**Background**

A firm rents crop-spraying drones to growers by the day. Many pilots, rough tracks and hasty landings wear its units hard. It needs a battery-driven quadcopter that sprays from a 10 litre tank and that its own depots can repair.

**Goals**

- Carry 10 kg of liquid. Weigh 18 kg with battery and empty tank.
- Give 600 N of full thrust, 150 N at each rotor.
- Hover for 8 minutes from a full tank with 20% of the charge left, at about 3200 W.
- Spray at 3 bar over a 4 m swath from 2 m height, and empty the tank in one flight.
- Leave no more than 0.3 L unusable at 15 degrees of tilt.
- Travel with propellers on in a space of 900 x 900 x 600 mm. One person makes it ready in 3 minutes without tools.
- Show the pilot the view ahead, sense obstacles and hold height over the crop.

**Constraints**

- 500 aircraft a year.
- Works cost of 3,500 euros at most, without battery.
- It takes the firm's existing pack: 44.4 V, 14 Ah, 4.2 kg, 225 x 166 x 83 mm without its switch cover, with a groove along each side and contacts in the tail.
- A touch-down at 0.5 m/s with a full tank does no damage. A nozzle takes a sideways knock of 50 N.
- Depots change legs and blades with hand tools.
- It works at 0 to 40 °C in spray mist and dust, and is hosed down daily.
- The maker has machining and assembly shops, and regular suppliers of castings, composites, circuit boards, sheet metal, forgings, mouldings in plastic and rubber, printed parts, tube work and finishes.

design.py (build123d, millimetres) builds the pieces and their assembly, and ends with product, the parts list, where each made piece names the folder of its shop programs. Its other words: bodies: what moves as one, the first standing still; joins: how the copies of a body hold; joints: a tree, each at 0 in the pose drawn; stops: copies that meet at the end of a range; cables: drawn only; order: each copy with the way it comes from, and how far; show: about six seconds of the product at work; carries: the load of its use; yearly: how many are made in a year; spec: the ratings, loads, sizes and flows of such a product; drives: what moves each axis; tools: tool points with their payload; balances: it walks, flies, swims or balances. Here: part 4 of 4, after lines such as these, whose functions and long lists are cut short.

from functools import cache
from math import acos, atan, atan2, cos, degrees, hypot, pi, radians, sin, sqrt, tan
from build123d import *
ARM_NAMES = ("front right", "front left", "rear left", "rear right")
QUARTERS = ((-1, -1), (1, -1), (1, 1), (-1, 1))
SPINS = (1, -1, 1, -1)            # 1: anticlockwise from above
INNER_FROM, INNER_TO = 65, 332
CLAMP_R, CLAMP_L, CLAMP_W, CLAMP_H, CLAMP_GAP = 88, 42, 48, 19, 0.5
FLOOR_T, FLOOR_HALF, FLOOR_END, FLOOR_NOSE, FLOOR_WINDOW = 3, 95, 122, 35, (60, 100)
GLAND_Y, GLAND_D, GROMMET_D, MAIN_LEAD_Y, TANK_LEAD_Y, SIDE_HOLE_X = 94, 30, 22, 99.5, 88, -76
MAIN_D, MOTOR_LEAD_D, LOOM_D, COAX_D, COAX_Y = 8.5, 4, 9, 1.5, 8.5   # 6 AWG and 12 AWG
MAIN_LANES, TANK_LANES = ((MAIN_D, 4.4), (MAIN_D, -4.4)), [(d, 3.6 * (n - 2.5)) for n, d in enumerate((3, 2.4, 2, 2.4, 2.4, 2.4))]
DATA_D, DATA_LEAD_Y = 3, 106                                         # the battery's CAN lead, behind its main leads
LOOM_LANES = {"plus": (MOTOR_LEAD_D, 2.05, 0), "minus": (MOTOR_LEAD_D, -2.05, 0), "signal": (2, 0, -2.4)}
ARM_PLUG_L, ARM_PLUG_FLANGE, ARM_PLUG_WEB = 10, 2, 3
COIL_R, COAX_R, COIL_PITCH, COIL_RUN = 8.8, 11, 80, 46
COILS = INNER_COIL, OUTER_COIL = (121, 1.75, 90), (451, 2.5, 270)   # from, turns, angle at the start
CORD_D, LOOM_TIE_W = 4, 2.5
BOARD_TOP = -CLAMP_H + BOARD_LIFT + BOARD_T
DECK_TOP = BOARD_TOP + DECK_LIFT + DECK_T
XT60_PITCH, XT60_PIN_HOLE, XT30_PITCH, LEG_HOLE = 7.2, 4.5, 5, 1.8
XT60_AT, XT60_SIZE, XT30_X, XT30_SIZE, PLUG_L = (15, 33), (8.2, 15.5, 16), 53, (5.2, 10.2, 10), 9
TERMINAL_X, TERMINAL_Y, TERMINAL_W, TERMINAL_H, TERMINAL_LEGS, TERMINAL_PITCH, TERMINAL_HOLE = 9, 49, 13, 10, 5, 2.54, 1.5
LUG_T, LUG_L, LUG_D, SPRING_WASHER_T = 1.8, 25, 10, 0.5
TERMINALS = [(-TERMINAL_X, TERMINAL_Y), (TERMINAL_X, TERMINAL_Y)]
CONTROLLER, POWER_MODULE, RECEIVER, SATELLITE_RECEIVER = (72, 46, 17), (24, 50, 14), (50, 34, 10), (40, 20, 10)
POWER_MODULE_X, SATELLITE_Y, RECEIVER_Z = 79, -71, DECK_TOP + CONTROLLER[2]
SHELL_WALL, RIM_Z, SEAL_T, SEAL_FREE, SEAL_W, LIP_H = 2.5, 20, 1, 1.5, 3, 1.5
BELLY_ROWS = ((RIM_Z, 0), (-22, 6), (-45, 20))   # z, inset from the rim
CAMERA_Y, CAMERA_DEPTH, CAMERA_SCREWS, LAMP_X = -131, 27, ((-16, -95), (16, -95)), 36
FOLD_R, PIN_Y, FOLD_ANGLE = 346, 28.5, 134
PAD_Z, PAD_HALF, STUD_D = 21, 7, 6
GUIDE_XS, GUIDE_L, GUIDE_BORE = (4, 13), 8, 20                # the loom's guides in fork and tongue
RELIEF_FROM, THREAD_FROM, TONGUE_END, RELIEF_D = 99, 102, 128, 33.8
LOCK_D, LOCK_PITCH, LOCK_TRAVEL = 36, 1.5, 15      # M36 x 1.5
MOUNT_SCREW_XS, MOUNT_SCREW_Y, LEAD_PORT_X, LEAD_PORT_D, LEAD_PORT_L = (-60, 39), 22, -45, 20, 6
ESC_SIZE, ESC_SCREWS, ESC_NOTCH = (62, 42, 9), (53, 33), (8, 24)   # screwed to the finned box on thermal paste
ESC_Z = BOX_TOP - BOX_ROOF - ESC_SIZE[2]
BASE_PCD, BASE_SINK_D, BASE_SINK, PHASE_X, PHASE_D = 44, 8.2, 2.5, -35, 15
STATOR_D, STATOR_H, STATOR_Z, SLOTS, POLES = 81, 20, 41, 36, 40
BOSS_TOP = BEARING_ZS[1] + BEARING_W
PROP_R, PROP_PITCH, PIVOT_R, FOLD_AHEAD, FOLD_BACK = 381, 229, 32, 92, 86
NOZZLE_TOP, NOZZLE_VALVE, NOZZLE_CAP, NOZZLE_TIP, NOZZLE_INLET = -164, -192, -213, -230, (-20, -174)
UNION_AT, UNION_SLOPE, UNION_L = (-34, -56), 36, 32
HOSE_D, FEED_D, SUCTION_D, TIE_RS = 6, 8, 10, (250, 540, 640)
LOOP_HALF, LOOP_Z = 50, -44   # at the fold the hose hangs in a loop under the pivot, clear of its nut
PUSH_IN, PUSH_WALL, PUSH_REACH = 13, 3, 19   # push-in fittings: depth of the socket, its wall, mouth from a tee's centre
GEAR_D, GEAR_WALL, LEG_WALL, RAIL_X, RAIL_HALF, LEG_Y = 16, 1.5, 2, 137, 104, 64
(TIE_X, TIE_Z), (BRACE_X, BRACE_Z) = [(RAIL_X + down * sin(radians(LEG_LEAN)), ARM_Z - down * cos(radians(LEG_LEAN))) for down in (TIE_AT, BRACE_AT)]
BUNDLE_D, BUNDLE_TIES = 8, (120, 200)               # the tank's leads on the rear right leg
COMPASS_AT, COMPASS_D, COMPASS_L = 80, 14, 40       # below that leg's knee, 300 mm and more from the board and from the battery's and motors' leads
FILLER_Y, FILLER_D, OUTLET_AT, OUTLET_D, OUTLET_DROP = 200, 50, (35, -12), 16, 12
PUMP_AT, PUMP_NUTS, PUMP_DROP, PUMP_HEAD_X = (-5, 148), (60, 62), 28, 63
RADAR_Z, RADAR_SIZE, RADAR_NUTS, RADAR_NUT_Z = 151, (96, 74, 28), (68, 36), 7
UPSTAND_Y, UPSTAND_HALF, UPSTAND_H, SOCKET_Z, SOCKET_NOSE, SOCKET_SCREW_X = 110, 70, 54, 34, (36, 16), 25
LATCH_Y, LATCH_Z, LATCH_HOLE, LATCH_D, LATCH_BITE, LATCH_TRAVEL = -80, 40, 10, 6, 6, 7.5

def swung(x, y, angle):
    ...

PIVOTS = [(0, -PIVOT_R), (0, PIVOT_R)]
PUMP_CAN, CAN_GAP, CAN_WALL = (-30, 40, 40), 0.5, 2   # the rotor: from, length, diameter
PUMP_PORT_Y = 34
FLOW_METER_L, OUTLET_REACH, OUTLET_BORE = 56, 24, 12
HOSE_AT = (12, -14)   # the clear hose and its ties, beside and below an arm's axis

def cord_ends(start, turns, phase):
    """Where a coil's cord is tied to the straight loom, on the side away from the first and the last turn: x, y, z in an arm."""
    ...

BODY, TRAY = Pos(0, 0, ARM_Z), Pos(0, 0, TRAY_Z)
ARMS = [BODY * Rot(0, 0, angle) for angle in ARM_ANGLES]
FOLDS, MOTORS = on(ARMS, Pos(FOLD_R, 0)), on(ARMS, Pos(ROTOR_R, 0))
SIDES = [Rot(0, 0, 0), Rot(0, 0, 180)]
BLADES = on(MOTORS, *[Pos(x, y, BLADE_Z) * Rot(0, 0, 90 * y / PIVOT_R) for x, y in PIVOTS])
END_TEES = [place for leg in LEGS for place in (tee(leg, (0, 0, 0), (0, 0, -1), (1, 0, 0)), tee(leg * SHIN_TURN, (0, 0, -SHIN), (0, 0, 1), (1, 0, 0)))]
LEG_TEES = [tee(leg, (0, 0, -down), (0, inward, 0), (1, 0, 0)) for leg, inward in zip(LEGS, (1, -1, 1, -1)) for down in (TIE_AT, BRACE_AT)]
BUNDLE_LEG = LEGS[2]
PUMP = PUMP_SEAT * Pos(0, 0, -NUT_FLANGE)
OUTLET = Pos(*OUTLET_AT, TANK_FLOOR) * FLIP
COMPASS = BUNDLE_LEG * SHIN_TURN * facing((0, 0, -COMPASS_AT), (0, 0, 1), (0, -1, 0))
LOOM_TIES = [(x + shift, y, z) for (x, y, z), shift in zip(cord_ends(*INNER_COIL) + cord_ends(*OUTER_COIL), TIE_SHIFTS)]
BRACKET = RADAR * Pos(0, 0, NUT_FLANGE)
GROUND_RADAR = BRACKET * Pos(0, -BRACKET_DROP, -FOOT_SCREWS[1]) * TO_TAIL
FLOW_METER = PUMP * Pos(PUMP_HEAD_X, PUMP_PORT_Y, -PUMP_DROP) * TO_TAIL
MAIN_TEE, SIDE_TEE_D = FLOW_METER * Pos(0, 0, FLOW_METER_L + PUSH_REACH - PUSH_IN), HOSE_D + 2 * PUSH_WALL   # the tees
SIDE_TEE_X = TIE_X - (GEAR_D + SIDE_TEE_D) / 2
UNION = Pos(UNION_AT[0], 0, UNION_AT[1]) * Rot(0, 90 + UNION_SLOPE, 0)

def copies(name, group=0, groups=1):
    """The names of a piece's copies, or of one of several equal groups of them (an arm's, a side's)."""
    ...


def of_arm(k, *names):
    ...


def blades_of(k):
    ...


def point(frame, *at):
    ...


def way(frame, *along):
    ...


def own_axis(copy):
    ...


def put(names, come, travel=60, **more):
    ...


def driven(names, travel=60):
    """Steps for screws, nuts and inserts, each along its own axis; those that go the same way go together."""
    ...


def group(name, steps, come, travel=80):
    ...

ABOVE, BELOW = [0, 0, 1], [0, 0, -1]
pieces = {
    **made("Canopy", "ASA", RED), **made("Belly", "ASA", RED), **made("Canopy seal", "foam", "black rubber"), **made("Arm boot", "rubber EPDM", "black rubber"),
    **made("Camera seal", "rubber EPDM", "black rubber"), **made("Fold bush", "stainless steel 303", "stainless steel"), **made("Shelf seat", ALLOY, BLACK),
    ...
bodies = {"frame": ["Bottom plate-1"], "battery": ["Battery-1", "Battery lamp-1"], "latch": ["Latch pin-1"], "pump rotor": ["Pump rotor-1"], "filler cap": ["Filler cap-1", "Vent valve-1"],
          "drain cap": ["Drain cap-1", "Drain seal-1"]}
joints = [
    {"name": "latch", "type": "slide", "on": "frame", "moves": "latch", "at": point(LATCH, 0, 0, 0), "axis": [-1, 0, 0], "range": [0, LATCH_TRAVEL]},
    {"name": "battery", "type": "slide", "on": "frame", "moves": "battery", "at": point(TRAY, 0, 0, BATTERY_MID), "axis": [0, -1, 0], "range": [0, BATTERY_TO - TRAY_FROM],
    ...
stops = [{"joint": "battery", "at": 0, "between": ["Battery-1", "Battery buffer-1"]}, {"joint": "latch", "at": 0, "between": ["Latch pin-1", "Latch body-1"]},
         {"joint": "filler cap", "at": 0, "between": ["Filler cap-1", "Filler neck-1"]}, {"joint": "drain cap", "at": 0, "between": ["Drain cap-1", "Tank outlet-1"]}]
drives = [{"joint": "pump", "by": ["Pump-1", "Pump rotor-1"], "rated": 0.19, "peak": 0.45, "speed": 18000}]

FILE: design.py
joins = [
    ["Canopy seal-1", "Canopy-1", "glue"], ["Camera seal-1", "Nose camera-1", "press"],
    ["Belly gland-1", "Belly-1", "snap"], *[[copy, "Bottom plate-1", "snap"] for copy in copies("Grommet")],
    # The avionics sit on double-sided tape, which peels off to change them
    ["Flight controller-1", "Controller plate-1", "glue"], ["Receiver-1", "Flight controller-1", "glue"],
    *[[name, "Bottom plate-1", "glue"] for name in ("Power module-1", "Satellite receiver-1")], *[[copy, "Battery tray-1", "glue"] for copy in copies("Battery buffer")],
    *[[copy, "Power board-1", "solder"] for name in ("Motor socket", "Supply socket", "Terminal") for copy in copies(name)],
    # Plugs are held by their sprung contacts
    *[[plug, socket, "press"] for kind in ("Motor", "Supply") for plug, socket in zip(copies(f"{kind} plug"), copies(f"{kind} socket"))],
    *[[copy, "Tank-1", "press"] for copy in copies("Tank insert")], ["Vent valve-1", "Filler cap-1", "snap"], ["Filler neck-1", "Tank-1", "weld"], ["Tank outlet-1", "Tank-1", "weld"],
    # Lenses are parts of the battery and the camera as sold
    ["Battery lamp-1", "Battery-1", "glue"], *[[copy, "Nose camera-1", "glue"] for copy in ("Camera lens-1", *copies("Headlamp"))],
    # Push-in fittings hold by a collet and seal by an O-ring; the plunger is clinched into the tray's wall
    ["Flow meter-1", "Pump-1", "press"], ["Main tee-1", "Flow meter-1", "press"], ["Latch body-1", "Battery tray-1", "press"],
    ["Strainer-1", "Filler neck-1", "rests"], *[[copy, "Leg-3", "tie"] for copy in copies("Lead tie")],
    *[[half, "Leg-3", "clamp"] for half in ("Compass-1", "Compass clamp-1")],
    *[[pin, leg, "press"] for pin, leg in zip(copies("Leg pin"), copies("Leg"))], ["Radome-1", "Forward radar-1", "press"],
]

UNLOCKED, STOWED = 360 * LOCK_TRAVEL / LOCK_PITCH, 85
spinning, blades_in, unlocked, folded = {"pump": 5400}, {}, {}, {}
for k, where in enumerate(ARM_NAMES):
    arm, sleeve, rotor, fold, lock = (f"{word} {where}" for word in ("arm", "sleeve", "rotor", "fold", "lock"))
    (inner, fork, tongue, nut, outer, clamp, base, bell, shaft, stator, ring, hub) = of_arm(
        k, "Inner tube", "Hinge fork", "Hinge tongue", "Lock sleeve", "Outer tube", "Motor clamp", "Motor base", "Motor bell", "Motor shaft", "Stator", "Magnet ring", "Hub fork")
    ties, guides, washers = (of_arm(k, name) for name in ("Hose tie", "Lead guide", "Fold washer"))
    bodies[arm] = [*of_arm(k, "Hinge tongue", "Outer tube", "Tongue dowel", "Motor clamp", "Controller box", "Motor controller", "End cap", "Clamp screw", "Box screw", "Motor base",
                           "Base screw", "Lead bush", "Port bush", "Stator", "Bearing outer ring", "Rod socket", "Drop rod", "Nozzle body", "Nozzle cap", "Hose union",
                           "Controller screw", "Bearing spring", "Fold washer", "Lock ring", "Lead liner", "Tube plug"), *ties[1:], guides[1], *of_arm(k, "Loom tie")[2:]]
    bodies[sleeve] = [nut]
    bodies[rotor] = of_arm(k, "Motor bell", "Motor shaft", "Magnet ring", "Bearing inner ring", "Shaft shim", "Shaft washer", "Shaft screw",
                           "Hub fork", "Hub plate", "Hub screw", "Pivot screw", "Pivot bush", "Blade washer", "Blade spring", "Bearing spacer")
    stowed = {f"blade {where} {n + 1}": STOWED * y / PIVOT_R for n, (_, y) in enumerate(PIVOTS)}
    joints += [
        {"name": fold, "type": "hinge", "on": "frame", "moves": arm, "at": point(FOLDS[k], 0, PIN_Y, 0), "axis": ABOVE, "range": [0, FOLD_ANGLE],
         "after": {lock: UNLOCKED, **stowed}, "holds_by": [washers[1], fork]},
        # Off its thread the sleeve stays captive on the outer tube
        {"name": lock, "type": "screw", "on": arm, "moves": sleeve, "at": point(FOLDS[k], THREAD_FROM, 0, 0), "axis": way(ARMS[k], 1, 0, 0), "pitch": LOCK_PITCH,
         "range": [0, 360 * (TONGUE_END - THREAD_FROM) / LOCK_PITCH], "comes_out": True, "holds_by": [*of_arm(k, "Lock ring"), nut]},
        {"name": rotor, "type": "hinge", "on": arm, "moves": rotor, "at": point(MOTORS[k], 0, 0, BOSS_TOP), "axis": ABOVE}]
    stops += [*[{"joint": fold, "at": angle, "between": [tongue, fork]} for angle in (0, FOLD_ANGLE)], {"joint": lock, "at": 0, "between": [nut, tongue]}]
    drives.append({"joint": rotor, "by": [stator, ring], "rated": 2.5, "peak": 5, "speed": 27000})
    ends = SPINS[k] * FOLD_AHEAD, -SPINS[k] * FOLD_BACK
    for name, blade, place, washer in zip(stowed, blades_of(k), BLADES[2 * k:], of_arm(k, "Blade washer")[::2]):
        bodies[name] = [blade]
        joints.append({"name": name, "type": "hinge", "on": rotor, "moves": name, "at": point(place, 0, 0, 0), "axis": ABOVE, "range": sorted(ends), "holds_by": [washer, blade]})
        stops += [{"joint": name, "at": angle, "between": [blade, met]} for angle, met in zip(ends, (hub, bell))]
    joins += [
        *[[half, inner, "clamp"] for half in of_arm(k, "Root clamp")], *[[copy, inner, "press"] for copy in of_arm(k, "Arm boot", "Arm plug")],
        [*of_arm(k, "Root dowel"), of_arm(k, "Root clamp")[0], "press"], [fork, inner, "glue"], [tongue, outer, "glue"],
        [guides[0], fork, "glue"], *[[copy, tongue, "glue"] for copy in (guides[1], *of_arm(k, "Lead liner"), *washers)],
        [*of_arm(k, "Lock ring"), tongue, "press"], [*of_arm(k, "Tube plug"), outer, "press"],
        *[[copy, tongue, "press"] for copy in of_arm(k, "Tongue dowel")], [clamp, outer, "clamp"], [*of_arm(k, "End cap"), outer, "press"],
        [*of_arm(k, "Lead bush", "Controller box"), "press"], [*of_arm(k, "Port bush"), clamp, "press"], [stator, base, "glue"], [ring, bell, "glue"], [shaft, bell, "press"],
        *[[copy, base, how] for copy, how in zip(of_arm(k, "Bearing outer ring"), ("press", "glue"))], *[[copy, shaft, "press"] for copy in of_arm(k, "Bearing inner ring")],
        [*of_arm(k, "Drop rod", "Rod socket"), "glue"], [*of_arm(k, "Drop rod", "Nozzle body"), "glue"],
        [ties[0], inner, "tie"], *[[copy, outer, "tie"] for copy in ties[1:]]]
    spinning[rotor] = SPINS[k] * 2160
    blades_in.update(stowed)
    unlocked[lock], folded[fold] = UNLOCKED, FOLD_ANGLE


def tee_parts(leg, cross):
    """The outer and inner half, and the screws, of the tee between leg 0 to 3 and its rail, tie, brace or skid."""
    name, n = ("Tee half", 2 * leg + (cross == "Skid")) if cross in ("Rail", "Skid") else ("Leg tee half", 2 * leg + (cross == "Brace"))
    screws = copies("Tee screw", n + len(END_TEES) * (name != "Tee half"), len(END_TEES + LEG_TEES))
    return *copies(name, n, len(END_TEES)), screws + copies("Ear screw", n, len(LEG_TEES)) * (name != "Tee half")


CROSS_TUBES = ("Rail", "Tie", "Brace", "Skid")
for side, (rail, tie, brace, skid) in enumerate(zip(*(copies(name) for name in CROSS_TUBES))):
    for end, k in enumerate(((2, 1), (0, 3))[side]):
        joins += [[copies(name, side, 2)[end], held, "clamp"] for name in ("Rail clamp A", "Rail clamp B") for held in (rail, *of_arm(k, "Inner tube"))]
    for n, leg in enumerate(copies("Leg", side, 2)):
        joins += [[half, held, "clamp"] for cross in CROSS_TUBES for half in tee_parts(2 * side + n, cross)[:2] for held in (leg, copies(cross)[side])]
    joins += [[copy, skid, "glue"] for copy in copies("Skid sleeve", side, 2)]
    joins += [[copy, held, "tie"] for copy in copies("Tee tie", side, 2) for held in (tie, copies("Side tee")[side])]


# ---------------------------------------------------------------- order of assembly
def inner_arm(k):
    out = way(ARMS[k], 1, 0, 0)
    return group(f"inner arm {ARM_NAMES[k]}", [
        {"put": of_arm(k, "Inner tube")}, *[put(of_arm(k, name), way(ARMS[k], -1, 0, 0), 90) for name in ("Arm boot", "Arm plug")], put(of_arm(k, "Hinge fork"), out),
        *driven(of_arm(k, "Fork bolt")), put(of_arm(k, "Lead guide")[:1], out, 100)], ABOVE)


def outer_arm(k):
    out, where = way(ARMS[k], 1, 0, 0), ARM_NAMES[k]
    outer, inner = of_arm(k, "Bearing outer ring"), of_arm(k, "Bearing inner ring")
    bell = group(f"bell {where}", [
        {"put": of_arm(k, "Motor bell")}, put(of_arm(k, "Motor shaft"), ABOVE), put(of_arm(k, "Magnet ring"), BELOW), put(of_arm(k, "Shaft shim"), BELOW),
        put([outer[1], inner[1]], BELOW), put(of_arm(k, "Bearing spacer"), BELOW)], ABOVE)
    # Each ring is pressed on by its own face; the lower inner ring is backed through the base while the shaft goes in
    motor = group(f"motor {where}", [
        {"put": of_arm(k, "Motor base")}, put([outer[0], inner[0]], BELOW), put(of_arm(k, "Stator", "Bearing spring"), ABOVE), *bell,
        put(of_arm(k, "Shaft washer"), BELOW), *driven(of_arm(k, "Shaft screw")), put(of_arm(k, "Controller box"), BELOW), *driven(of_arm(k, "Base screw")),
        put(of_arm(k, "Lead bush"), BELOW), put(of_arm(k, "Motor controller"), BELOW), *driven(of_arm(k, "Controller screw"))], ABOVE)
    arm = group(f"outer arm {where}", [
        {"put": of_arm(k, "Hinge tongue")}, put(of_arm(k, "Outer tube"), out), *driven(of_arm(k, "Tongue dowel", "Fold washer")),
        *[put([copy], way(ARMS[k], 0, -1, 0)) for copy in (of_arm(k, "Lead guide")[1], *of_arm(k, "Lead liner"))], put(of_arm(k, "Tube plug"), out, 130),
        *[put(of_arm(k, name), out, 400) for name in ("Lock ring", "Lock sleeve")],
        put(of_arm(k, "Motor clamp"), out, 130), put(of_arm(k, "End cap"), out), put(of_arm(k, "Rod socket"), BELOW), put(of_arm(k, "Port bush"), ABOVE), *motor,
        *driven(of_arm(k, "Clamp screw", "Box screw")), put(of_arm(k, "Drop rod"), BELOW), put(of_arm(k, "Nozzle body", "Nozzle cap"), BELOW)], out, 120)
    return [*arm, *[put([copy], ABOVE) for copy in of_arm(k, "Fold bush", "Fold spring")], *driven(of_arm(k, "Fold bolt", "Fold nut"))]


def propeller(k):
    washers = of_arm(k, "Blade washer")
    return group(f"propeller {ARM_NAMES[k]}", [
        {"put": of_arm(k, "Hub fork")}, *[put(names, ABOVE) for names in (of_arm(k, "Pivot bush"), of_arm(k, "Blade spring"), washers[::2], blades_of(k), washers[1::2], of_arm(k, "Hub plate"))],
        *driven(of_arm(k, "Pivot screw"))], ABOVE)


def tee_steps(tees, tubes):
    """The inner halves of some tees, the tubes onto their pegs, then the outer halves and the screws."""
    outer, inner, screws = (list(parts) for parts in zip(*[tee_parts(*which) for which in tees]))
    return [*driven(inner, 20), put(tubes, own_axis(outer[0]), 20), *driven(outer, 20), *driven([screw for pair in screws for screw in pair], 20)]


def side_frame(side):
    out = way(SIDES[side], 1, 0, 0)
    first, second = ([{"put": [leg]}, *driven([pin], 30)] for leg, pin in zip(copies("Leg", side, 2), copies("Leg pin", side, 2)))
    other = f"second leg {side + 1}"
    return group(f"side frame {side + 1}", [
        *first, *[step for cross in CROSS_TUBES[:3] for step in tee_steps([(2 * side, cross)], copies(cross, side, 2))],
        {"group": other, "steps": second}, *tee_steps([(2 * side + 1, cross) for cross in CROSS_TUBES[:3]], [f"@{other}"]),
        *tee_steps([(2 * side + n, "Skid") for n in (0, 1)], copies("Skid", side, 2)),
        *[put([copy], own_axis(copy), 130) for copy in copies("Skid sleeve", side, 2)],
        *[put([copy], come, 20) for copy, come in zip(copies("Shelf seat", side, 2), (ABOVE, BELOW))], put(copies("Tank shelf", side, 2), ABOVE, 20),
        *driven(copies("Shelf bolt", side, 2), 30), *driven(copies("Shelf nut", side, 2), 20)], out, 200)


clamps = copies("Root clamp")
order = [
    {"put": ["Bottom plate-1"]}, put([*copies("Grommet"), *copies("Board spacer")], ABOVE),
    *group("power board", [{"put": ["Power board-1"]}, put([*copies("Motor socket"), *copies("Supply socket"), *copies("Terminal")], ABOVE)], ABOVE),
    put(copies("Plate spacer"), ABOVE), put(["Controller plate-1"], ABOVE), *driven(copies("Board screw")), put(["Flight controller-1", "Power module-1", "Satellite receiver-1"], ABOVE),
    put(["Receiver-1"], ABOVE), *[step for k in range(4) for step in group(f"root {ARM_NAMES[k]}", [{"put": [clamps[2 * k]]}, put(of_arm(k, "Root dowel"), BELOW)], ABOVE)],
    *[step for k in range(4) for step in inner_arm(k)], put(clamps[1::2], ABOVE),
    put(["Top plate-1"], ABOVE), *driven(copies("Root screw")), *driven(copies("Plate screw")),
    *group("belly", [{"put": ["Belly-1"]}, put(["Belly gland-1"], BELOW)], BELOW), *driven(copies("Belly screw")),
    {"put": ["Nose camera-1", "Camera lens-1", *copies("Headlamp")], "path": [[0, 5, 0], [0, 0, 60]]}, *driven(copies("Camera screw")), put(["Camera seal-1"], [0, -1, 0], 30),
    *side_frame(0), *side_frame(1), *driven([*copies("Rail clamp A"), *copies("Rail clamp B")], 30), *driven(copies("Rail screw"), 30),
    {"group": "tank", "steps": [
        {"put": ["Tank-1"]}, *driven([*copies("Tank insert"), "Filler neck-1", "Tank outlet-1"]), put(["Strainer-1"], ABOVE, 90), put(["Filler cap-1", "Vent valve-1"], ABOVE),
        put(["Drain cap-1", "Drain seal-1"], [1, 0, 0]), put(["Pump-1", "Pump rotor-1"], BELOW), *driven(copies("Pump screw")),
        *[put([name], way(PUMP, 0, 1, 0), 150) for name in ("Flow meter-1", "Main tee-1")],
        *group("radars", [{"put": ["Radar bracket-1"]}, put(["Ground radar-1"], BELOW), *driven(copies("Ground radar screw"), 20)], own_axis("Radar bracket-1"), 130),
        *driven(["Forward radar-1"], 80), *driven(copies("Radar screw"), 80), *driven(["Radome-1"], 80),
        *group("tray", [{"put": ["Battery tray-1"]}, put(["Latch body-1", "Latch pin-1"], [-1, 0, 0]), put(["Battery socket-1"], [0, 1, 0]), *driven(copies("Socket screw"), 20),
                        put(copies("Battery buffer"), [0, -1, 0], 20)], ABOVE),
        *driven(copies("Tray washer")), *driven(copies("Tray screw"))]},
    {"put": ["@tank"], "path": [[0, 0, 60], [0, -500, 0]]}, *driven(copies("Tank washer")), *driven(copies("Tank screw")),
    *[step for k in range(4) for step in outer_arm(k)], *driven([*copies("Satellite antenna"), *copies("Blanking screw"), *copies("Whip antenna")]),
    {"put": copies("Ring lug"), "path": [[0, 0, 8], [0, -16, 0], [0, 0, 60]]}, put(copies("Terminal washer"), ABOVE), *driven(copies("Terminal screw")),
    put([*copies("Motor plug"), *copies("Supply plug")], ABOVE),
    *group("canopy", [{"put": ["Canopy-1"]}, put(["Canopy seal-1"], BELOW)], ABOVE), *driven(copies("Canopy screw")),
    put(copies("Side tee"), BELOW), put(["Compass-1"], [0, 1, 0]), put(["Compass clamp-1"], [0, -1, 0]), *driven(copies("Compass screw")), *[put(of_arm(k, "Hose union"), way(ARMS[k], 0, 1, 0)) for k in range(4)],
    {"put": [*copies("Hose tie"), *copies("Tee tie"), *copies("Lead tie"), *copies("Loom tie")], "in_place": "tied"},
    *[step for k in range(4) for step in propeller(k)], *driven(copies("Hub screw")),
    put(["Battery-1", "Battery lamp-1"], [0, -1, 0], 320, aside={"Latch pin-1": [-LATCH_TRAVEL, 0, 0]}),
]


# ---------------------------------------------------------------- leads and hoses
def run(body, frame, *rows):
    """Points of a cable on one body, each (x, y, z) and its direction, in a frame."""
    return [[body, point(frame, *at), way(frame, *along)] for at, along in rows]


def cable(d, finish, *runs):
    return {"d": d, "finish": finish, "through": [row for rows in runs for row in rows]}


ALONG, BACK, RISING, FALLING, AFT, AHEAD = (1, 0, 0), (-1, 0, 0), (0, 0, 1), (0, 0, -1), (0, 1, 0), (0, -1, 0)
WORLD, HOSE, PLUS, MINUS, SIGNAL, CORD = Location(), "clear", "red rubber", "black rubber", "grey rubber", "white rubber"
PORT_Z, PLUG_TOP = DECK_TOP + 6, BOARD_TOP + XT30_SIZE[2] + PLUG_L   # the flight controller's sockets, the top of an XT30 plug


def helix(start, turns, phase, r, y=0, z=0):
    lead = COIL_PITCH / (2 * pi)
    return [((start + COIL_PITCH * k / 4, y + u, z + v), (lead, -v, u)) for k in range(round(4 * turns) + 1) for u, v in [swung(r, 0, phase + 90 * k)]]


def coiled(coil, y, z):
    """The loom's slack in one tube, from straight to straight."""
    start, turns, phase = coil
    first, last = (((x, y, z), ALONG) for x, _, _ in cord_ends(*coil))
    before, behind = [(tuple(Vector(x - side * COIL_RUN / 2, y, z) + (0, *swung(3.5, -5 * side, angle))), (1, *swung(0.3 * side, -0.2, angle)))
                      for x, angle, side in ((start, phase, 1), (start + turns * COIL_PITCH, phase + 360 * turns, -1))]
    return [first, before, *helix(*coil, COIL_R, y, z), behind, last]


def shock_cord(coil, ties):
    """From one tie through the coil's core to the other."""
    (start, turns, _), (first, last) = coil, ties
    before, behind = cord_ends(*coil)
    spots = (Vector(first) - (LOOM_TIE_W, 0, 0), before, (start, 0, 0), (start + turns * COIL_PITCH, 0, 0), behind, Vector(last) + (LOOM_TIE_W, 0, 0))
    return [(tuple(at), ALONG) for at in spots]


def arm_leads(k):
    where, (sx, sy) = f"arm {ARM_NAMES[k]}", QUARTERS[k]
    notch, bend = ESC_NOTCH[0] - ESC_SIZE[0] / 2, 3 * MOTOR_LEAD_D

    def in_body(*rows):
        return run("frame", BODY, *[[(sx * x, sy * y, z) for x, y, z in row] for row in rows])

    def in_arm(body, frame, *rows):
        return run(body, frame, *[[(x, sx * sy * y, z) for x, y, z in row] for row in rows])

    def loom(y, z):
        grip, release = (((x + side * LOOM_TIE_W / 2, y, z), ALONG) for (x, _, _), side in ((LOOM_TIES[0], -1), (LOOM_TIES[-1], 1)))
        return [*in_arm("frame", ARMS[k], grip, *coiled(INNER_COIL, y, z), ((FOLD_R + GUIDE_XS[0], y, z), ALONG)),
                *in_arm(where, ARMS[k], ((FOLD_R + GUIDE_XS[1] + GUIDE_L, y, z), ALONG), *coiled(OUTER_COIL, y, z), release)]

    def supply(colour, lane, side):
        d, y, z = LOOM_LANES[lane]
        pin, down = Vector(swung(XT60_AT[0], XT60_AT[1] + side * XT60_PITCH / 2, -45)), Vector(INNER_FROM - 8, y)
        top, arch = BOARD_TOP + XT60_SIZE[2] + PLUG_L, Vector(0, 0, (down - pin).length / 2)
        loop = (pin + (0, 0, top), RISING), ((pin + down) / 2 + (0, 0, top) + arch, down - pin), (down + (0, 0, top), FALLING)
        port = ((LEAD_PORT_X - 2, side * 2.6, 12), (0.7, side * 0.1, 1)), ((PHASE_X + 1, side * 6.6, ESC_Z + 1.8), (1, side * 0.4, 0.25)), ((notch, side * 9, ESC_Z + 3), ALONG)
        return cable(d, colour, in_arm("frame", ARMS[k], *loop), loom(y, z), in_arm(where, MOTORS[k], *port))

    def coaxial(side, start):
        mouth = [((INNER_FROM + x, side * COAX_Y, 0), ALONG) for x in (-ARM_PLUG_FLANGE, ARM_PLUG_L)]
        stud = ((FOLD_R - 14, -side * 4, side * 9), ALONG), ((FOLD_R, 0, side * (PAD_Z - 8)), (1, 0.3 * side, 0.7 * side))
        return cable(COAX_D, MINUS, start, in_arm("frame", ARMS[k], *mouth, *helix(INNER_COIL[0], INNER_COIL[1] + 0.5, 0, side * COAX_R), *stud))

    d, y, z = LOOM_LANES["signal"]
    signal = cable(d, SIGNAL, in_body(((CONTROLLER[0] / 2, 18, PORT_Z), ALONG)), in_arm("frame", ARMS[k], ((52, -13, 6), (1, 0.6, -1))), loom(y, z),
                   in_arm(where, MOTORS[k], ((LEAD_PORT_X + 1, 0, 9), (0.5, 0, 1)), ((LEAD_PORT_X + 6, 7, ESC_Z), (0.5, 1, 0.4)), ((-ESC_SIZE[0] / 2, 15, ESC_Z + 3), (1, 0.3, 0.1))))
    whip = coaxial(-1, in_body(((RECEIVER[0] / 2, 10, RECEIVER_Z + 5), ALONG), ((45, 26, 18), (0.2, 0.5, -1))))
    satellite = coaxial(1, in_body(((12, -SATELLITE_Y - 5, SATELLITE_RECEIVER[2] - CLAMP_H), RISING), ((17, 56, 0), (0.7, -1, 0)), ((29, 46.5, 0), ALONG)))
    phases = [cable(MOTOR_LEAD_D, MINUS, run(where, MOTORS[k], ((notch, y, ESC_Z + 2.2), BACK), ((notch - bend, y, ESC_Z + 2.2 + bend), RISING), ((PHASE_X, y, STATOR_Z - 2.2), RISING)))
              for y in (-4.1, 0, 4.1)]
    cords = [cable(CORD_D, CORD, in_arm(body, ARMS[k], *shock_cord(coil, ties))) for body, coil, ties in zip(("frame", where), COILS, (LOOM_TIES[:2], LOOM_TIES[2:]))]
    return [supply(PLUS, "plus", 1), supply(MINUS, "minus", -1), signal, cable(LOOM_D, MINUS, loom(0, 0)), *cords, whip, *[satellite] * (sy < 0), *phases]


def from_socket(frame, mouth, out, body="frame"):
    """A hose's start, from the floor of a push-in socket to its mouth."""
    return run(body, frame, (tuple(Vector(mouth) - Vector(out) * PUSH_IN), out), (mouth, out))


def into_socket(frame, mouth, out, body="frame"):
    return [[name, at, [-v for v in along]] for name, at, along in from_socket(frame, mouth, out, body)[::-1]]


def arm_hose(k):
    where, frame = f"arm {ARM_NAMES[k]}", ARMS[k]
    sx, sy = QUARTERS[k]
    return cable(HOSE_D, HOSE, from_socket(WORLD, (sx * SIDE_TEE_X, sy * PUSH_REACH, TIE_Z), (0, sy, 0)),
                 run("frame", WORLD, ((sx * (SIDE_TEE_X - 7), sy * LEG_Y, TIE_Z + 7), (0, sy, 0.35)), ((sx * (SIDE_TEE_X - 3), sy * 112, TIE_Z + 22), (sx * 0.6, sy, 0.1))),
                 run("frame", frame, ((TIE_RS[0] - 25, HOSE_AT[0], HOSE_AT[1] - 3), (1, 0, 0.3)), ((TIE_RS[0], *HOSE_AT), ALONG),
                     ((FOLD_R - LOOP_HALF, PIN_Y - 6, LOOP_Z + 12), (1, 0.3, -1))),
                 run(where, frame, ((FOLD_R + LOOP_HALF + 20, PIN_Y, LOOP_Z - 6), (1, -0.1, 0.3)), ((FOLD_R + 2 * TONGUE_END - THREAD_FROM, 16, -27), (1, -0.1, 0.4)), *[((r, *HOSE_AT), ALONG) for r in TIE_RS[1:]]),
                 # Two lengths of hose meet in the union and carry it; they are drawn as one
                 run(where, MOTORS[k] * UNION, ((0, 0, -UNION_L / 2), RISING), ((0, 0, UNION_L / 2), RISING)),
                 run(where, MOTORS[k], ((-11, 0, -92), FALLING)), into_socket(MOTORS[k], (NOZZLE_INLET[0], 0, NOZZLE_INLET[1]), RISING, where))


def riser(side):
    """From the main tee up round a rear corner of the tank to a side tee."""
    return cable(FEED_D, HOSE, from_socket(MAIN_TEE, (side * PUSH_REACH, 0, 0), (side, 0, 0)),
                 run("frame", WORLD, ((side * 116, 226, 156), (side * 0.4, -0.5, 1)), ((side * 122, 194, 215), (0, -0.25, 1)), ((side * 122, 186, 250), (0, -0.2, 1)),
                     ((side * SIDE_TEE_X, 120, 292), (0, -1, 0.15))),
                 into_socket(WORLD, (side * SIDE_TEE_X, 0, TIE_Z - PUSH_REACH), FALLING))


def to_the_tank(n, colour, start, end):
    """Lane n: through the bottom plate and the belly's gland, and down the rear right leg to its knee."""
    d, x = TANK_LANES[n]
    u, v = swung((BUNDLE_D - d) / 2, 0, 360 * n / len(TANK_LANES))
    floor, behind = BELLY_ROWS[-1][0], -(GEAR_D + BUNDLE_D) / 2
    return cable(d, colour, start,
                 run("frame", BODY, *[((SIDE_HOLE_X, -0.8 * x, z), FALLING) for z in (2 - CLAMP_H, -CLAMP_H - FLOOR_T - 1)], ((-58 + 0.7 * x, 24 - 0.7 * x, -36), (0.8, 1, 0)),
                     ((-12 + x, 58, -29), (0.7, 1, 0)), ((x, TANK_LEAD_Y, floor + SHELL_WALL + 2), FALLING), ((x, TANK_LEAD_Y, floor - 2), FALLING),
                     ((-25, TANK_LEAD_Y, -71 - x), BACK), ((-116, 80, -78 - x), (-1, -0.1, -0.6))),
                 run("frame", BUNDLE_LEG, *[((u, behind + v, -down), FALLING) for down in BUNDLE_TIES]),
                 run("frame", WORLD, ((-BRACE_X + 4 - u, LEG_Y + 29 - v, BRACE_Z), FALLING)), end)


def controller_port(x, y, z=PORT_Z):
    return run("frame", BODY, ((x, y, z), (x, 0, 0) if abs(x) == CONTROLLER[0] / 2 else (0, y, 0)))

# Rails and what hangs on them
#   44.4 V (36 to 50.4), 72 A in hover, 243 A for seconds: battery and its switch, 300 A socket, two 6 AWG leads, ring lugs, 250 A terminals, power board
#   44.4 V, 18 A each in hover, 60 A peak: four XT60 sockets, two 12 AWG leads in each arm's loom, 80 A controller, three 12 AWG phase leads, stator
#   44.4 V, 2.5 A behind a 5 A fuse: XT30 socket, two leads, pump with its own controller
#   44.4 V, 0.6 A behind a 3 A fuse: XT30 socket, two leads, power module
#   5 V 3 A and 12 V 3 A: power module, one multicore lead, flight controller, which passes them on
#   flight controller: a signal lead to each motor controller and the pump; multicore leads to radio, satellite receiver, flow meter,
#     compass (CAN) and radars (CAN, one after the other)
#   battery's state: its gauge sends charge, current, cell voltages and temperature through the socket's four signal contacts and a CAN lead to the
#     flight controller, which warns, returns and lands before the pack's protection acts; the power module reports the bus voltage as a second source
#   radio: a coaxial lead to each whip, a multicore lead to camera and lamps; satellite receiver: a coaxial lead to each of its two antennas
#   The soldered joints of the phase leads and the small plugs of the signal leads aren't drawn
#   No brakes, encoders, fans or stop button: the transmitter disarms the motors, and the battery's switch cuts the supply
SIDE_PORT, PUMP_END = CONTROLLER[0] / 2, PUMP_CAN[0] - 8


def to_the_pump(y):
    return run("frame", PUMP, ((PUMP_END - 80, y - 15, -14), (1, 0.5, -0.2)), ((PUMP_END, y, -14), ALONG))


cables = [
    *[cable(d, colour, run("frame", TRAY, ((2 * x, UPSTAND_Y + 11, SOCKET_Z + 14), RISING), ((2 * x, UPSTAND_Y + 11, 78), RISING)),
            run("frame", BODY, ((x, MAIN_LEAD_Y, -48), RISING), ((x, MAIN_LEAD_Y, -21.5), RISING), ((terminal[0], TERMINAL_Y + LUG_L, BOARD_TOP + TERMINAL_H + LUG_D / 2), AHEAD)))
      for colour, (d, x), terminal in zip((PLUS, MINUS), MAIN_LANES, TERMINALS[::-1])],
    cable(DATA_D, SIGNAL, run("frame", TRAY, ((0, UPSTAND_Y + 16, SOCKET_Z + 14), RISING), ((0, UPSTAND_Y + 19, 78), RISING)),
          run("frame", BODY, ((0, DATA_LEAD_Y, -48), RISING), ((0, DATA_LEAD_Y, -16), RISING), ((-2, TERMINAL_Y + LUG_L, PORT_Z), AHEAD), ((-6, CONTROLLER[1] / 2, PORT_Z), AHEAD))),
    *[lead for k in range(4) for lead in arm_leads(k)],
    *[cable(2.4, colour, run("frame", BODY, ((XT30_X, y, PLUG_TOP), RISING), ((XT30_X + 11, y, PLUG_TOP + 9), ALONG), ((POWER_MODULE_X - 4, y, POWER_MODULE[2] - CLAMP_H), FALLING)))
      for colour, y in ((PLUS, -2.5), (MINUS, 2.5))],
    *[to_the_tank(n, colour, run("frame", BODY, ((-XT30_X, y, PLUG_TOP), RISING), ((-XT30_X - 12, y, PLUG_TOP + 9.5), BACK)), to_the_pump(2 * y))
      for colour, y, n in ((PLUS, -2.5, 3), (MINUS, 2.5, 1))],
    to_the_tank(2, SIGNAL, controller_port(-SIDE_PORT, 0, PORT_Z + 7), to_the_pump(0)),
    to_the_tank(0, SIGNAL, controller_port(-SIDE_PORT, 9), [*run("frame", WORLD, ((-120, 78, 116), (1, -0.7, -0.5)), ((-60, 10, 90), (0.3, -1, -0.4))),
                                                           *run("frame", GROUND_RADAR, ((-46, 29.5, -14), AHEAD))]),
    to_the_tank(4, SIGNAL, controller_port(-SIDE_PORT, -7), [*run("frame", WORLD, ((-122, 146, 122), (1, 1, -0.2))), *run("frame", FLOW_METER, ((-100, -10, 20), ALONG), ((-14, 0, 24), ALONG))]),
    to_the_tank(5, SIGNAL, controller_port(-SIDE_PORT, -11), run("frame", COMPASS, *[(((GEAR_D + COMPASS_D) / 2, 0, COMPASS_L / 2 + z), FALLING) for z in (25, 0)])),
    cable(3, SIGNAL, run("frame", GROUND_RADAR, ((-47, -10, 0), RISING)), run("frame", BRACKET, ((-43, -RADAR_SIZE[1] / 2, 10), AFT))),
    cable(3, SIGNAL, controller_port(SIDE_PORT, 9), run("frame", BODY, ((POWER_MODULE_X, 12, POWER_MODULE[2] - CLAMP_H), FALLING))),
    cable(3, SIGNAL, controller_port(-5, -CONTROLLER[1] / 2), run("frame", BODY, ((-5, SATELLITE_Y + 4, SATELLITE_RECEIVER[2] - CLAMP_H), FALLING))),
    cable(2.4, SIGNAL, controller_port(0, CONTROLLER[1] / 2), run("frame", BODY, ((0, CONTROLLER[1] / 2 + 8, PORT_Z + 8), RISING), ((0, CONTROLLER[1] / 2, RECEIVER_Z + 5), AHEAD),
                                                                      ((0, RECEIVER[1] / 2, RECEIVER_Z + 5), AHEAD))),
    cable(3, SIGNAL, run("frame", BODY, ((5, -RECEIVER[1] / 2, RECEIVER_Z + 5), AHEAD), ((5, -62, 9), (0, -1, -0.4)), ((5, CAMERA_Y + CAMERA_DEPTH, 3), AHEAD))),
    cable(SUCTION_D, HOSE, from_socket(OUTLET, (0, -OUTLET_REACH, OUTLET_DROP), AHEAD), into_socket(PUMP, (PUMP_HEAD_X, -PUMP_PORT_Y, -PUMP_DROP), AHEAD)),
    *[riser(side) for side in (1, -1)], *[arm_hose(k) for k in range(4)],
]

product = {
    "name": "Ten litre spraying quadcopter", "yearly": 500,
    "pieces": pieces, "bodies": bodies, "joins": joins, "joints": joints, "stops": stops, "drives": drives, "cables": cables, "order": order,
    "tools": [{"on": "Tank-1", "at": [0, 38, 186], "payload_kg": 10}], "balances": True,
    "carries": [{"on": ["Tank-1"], "newtons": 100}],
    "show": [{"move": spinning, "seconds": 2.5, "steady": True}, {"move": {**blades_in, **unlocked}, "seconds": 0.8}, {"move": folded, "seconds": 1.1},
             {"move": dict.fromkeys(folded, 0), "seconds": 1}, {"move": dict.fromkeys([*blades_in, *unlocked], 0), "seconds": 0.6}],
    "spec": {"grams": 18000, "volts": 44.4, "watts": 3200,
             "flows": [{"of": "water", "bar": 3, "in": point(OUTLET, 0, 0, 0), "out": point(MOTORS[0], 0, 0, NOZZLE_CAP - 1), "bore": 3}],
             "loads": [{"on": hub, "newtons": 150, "way": ABOVE} for hub in copies("Hub fork")]},
}
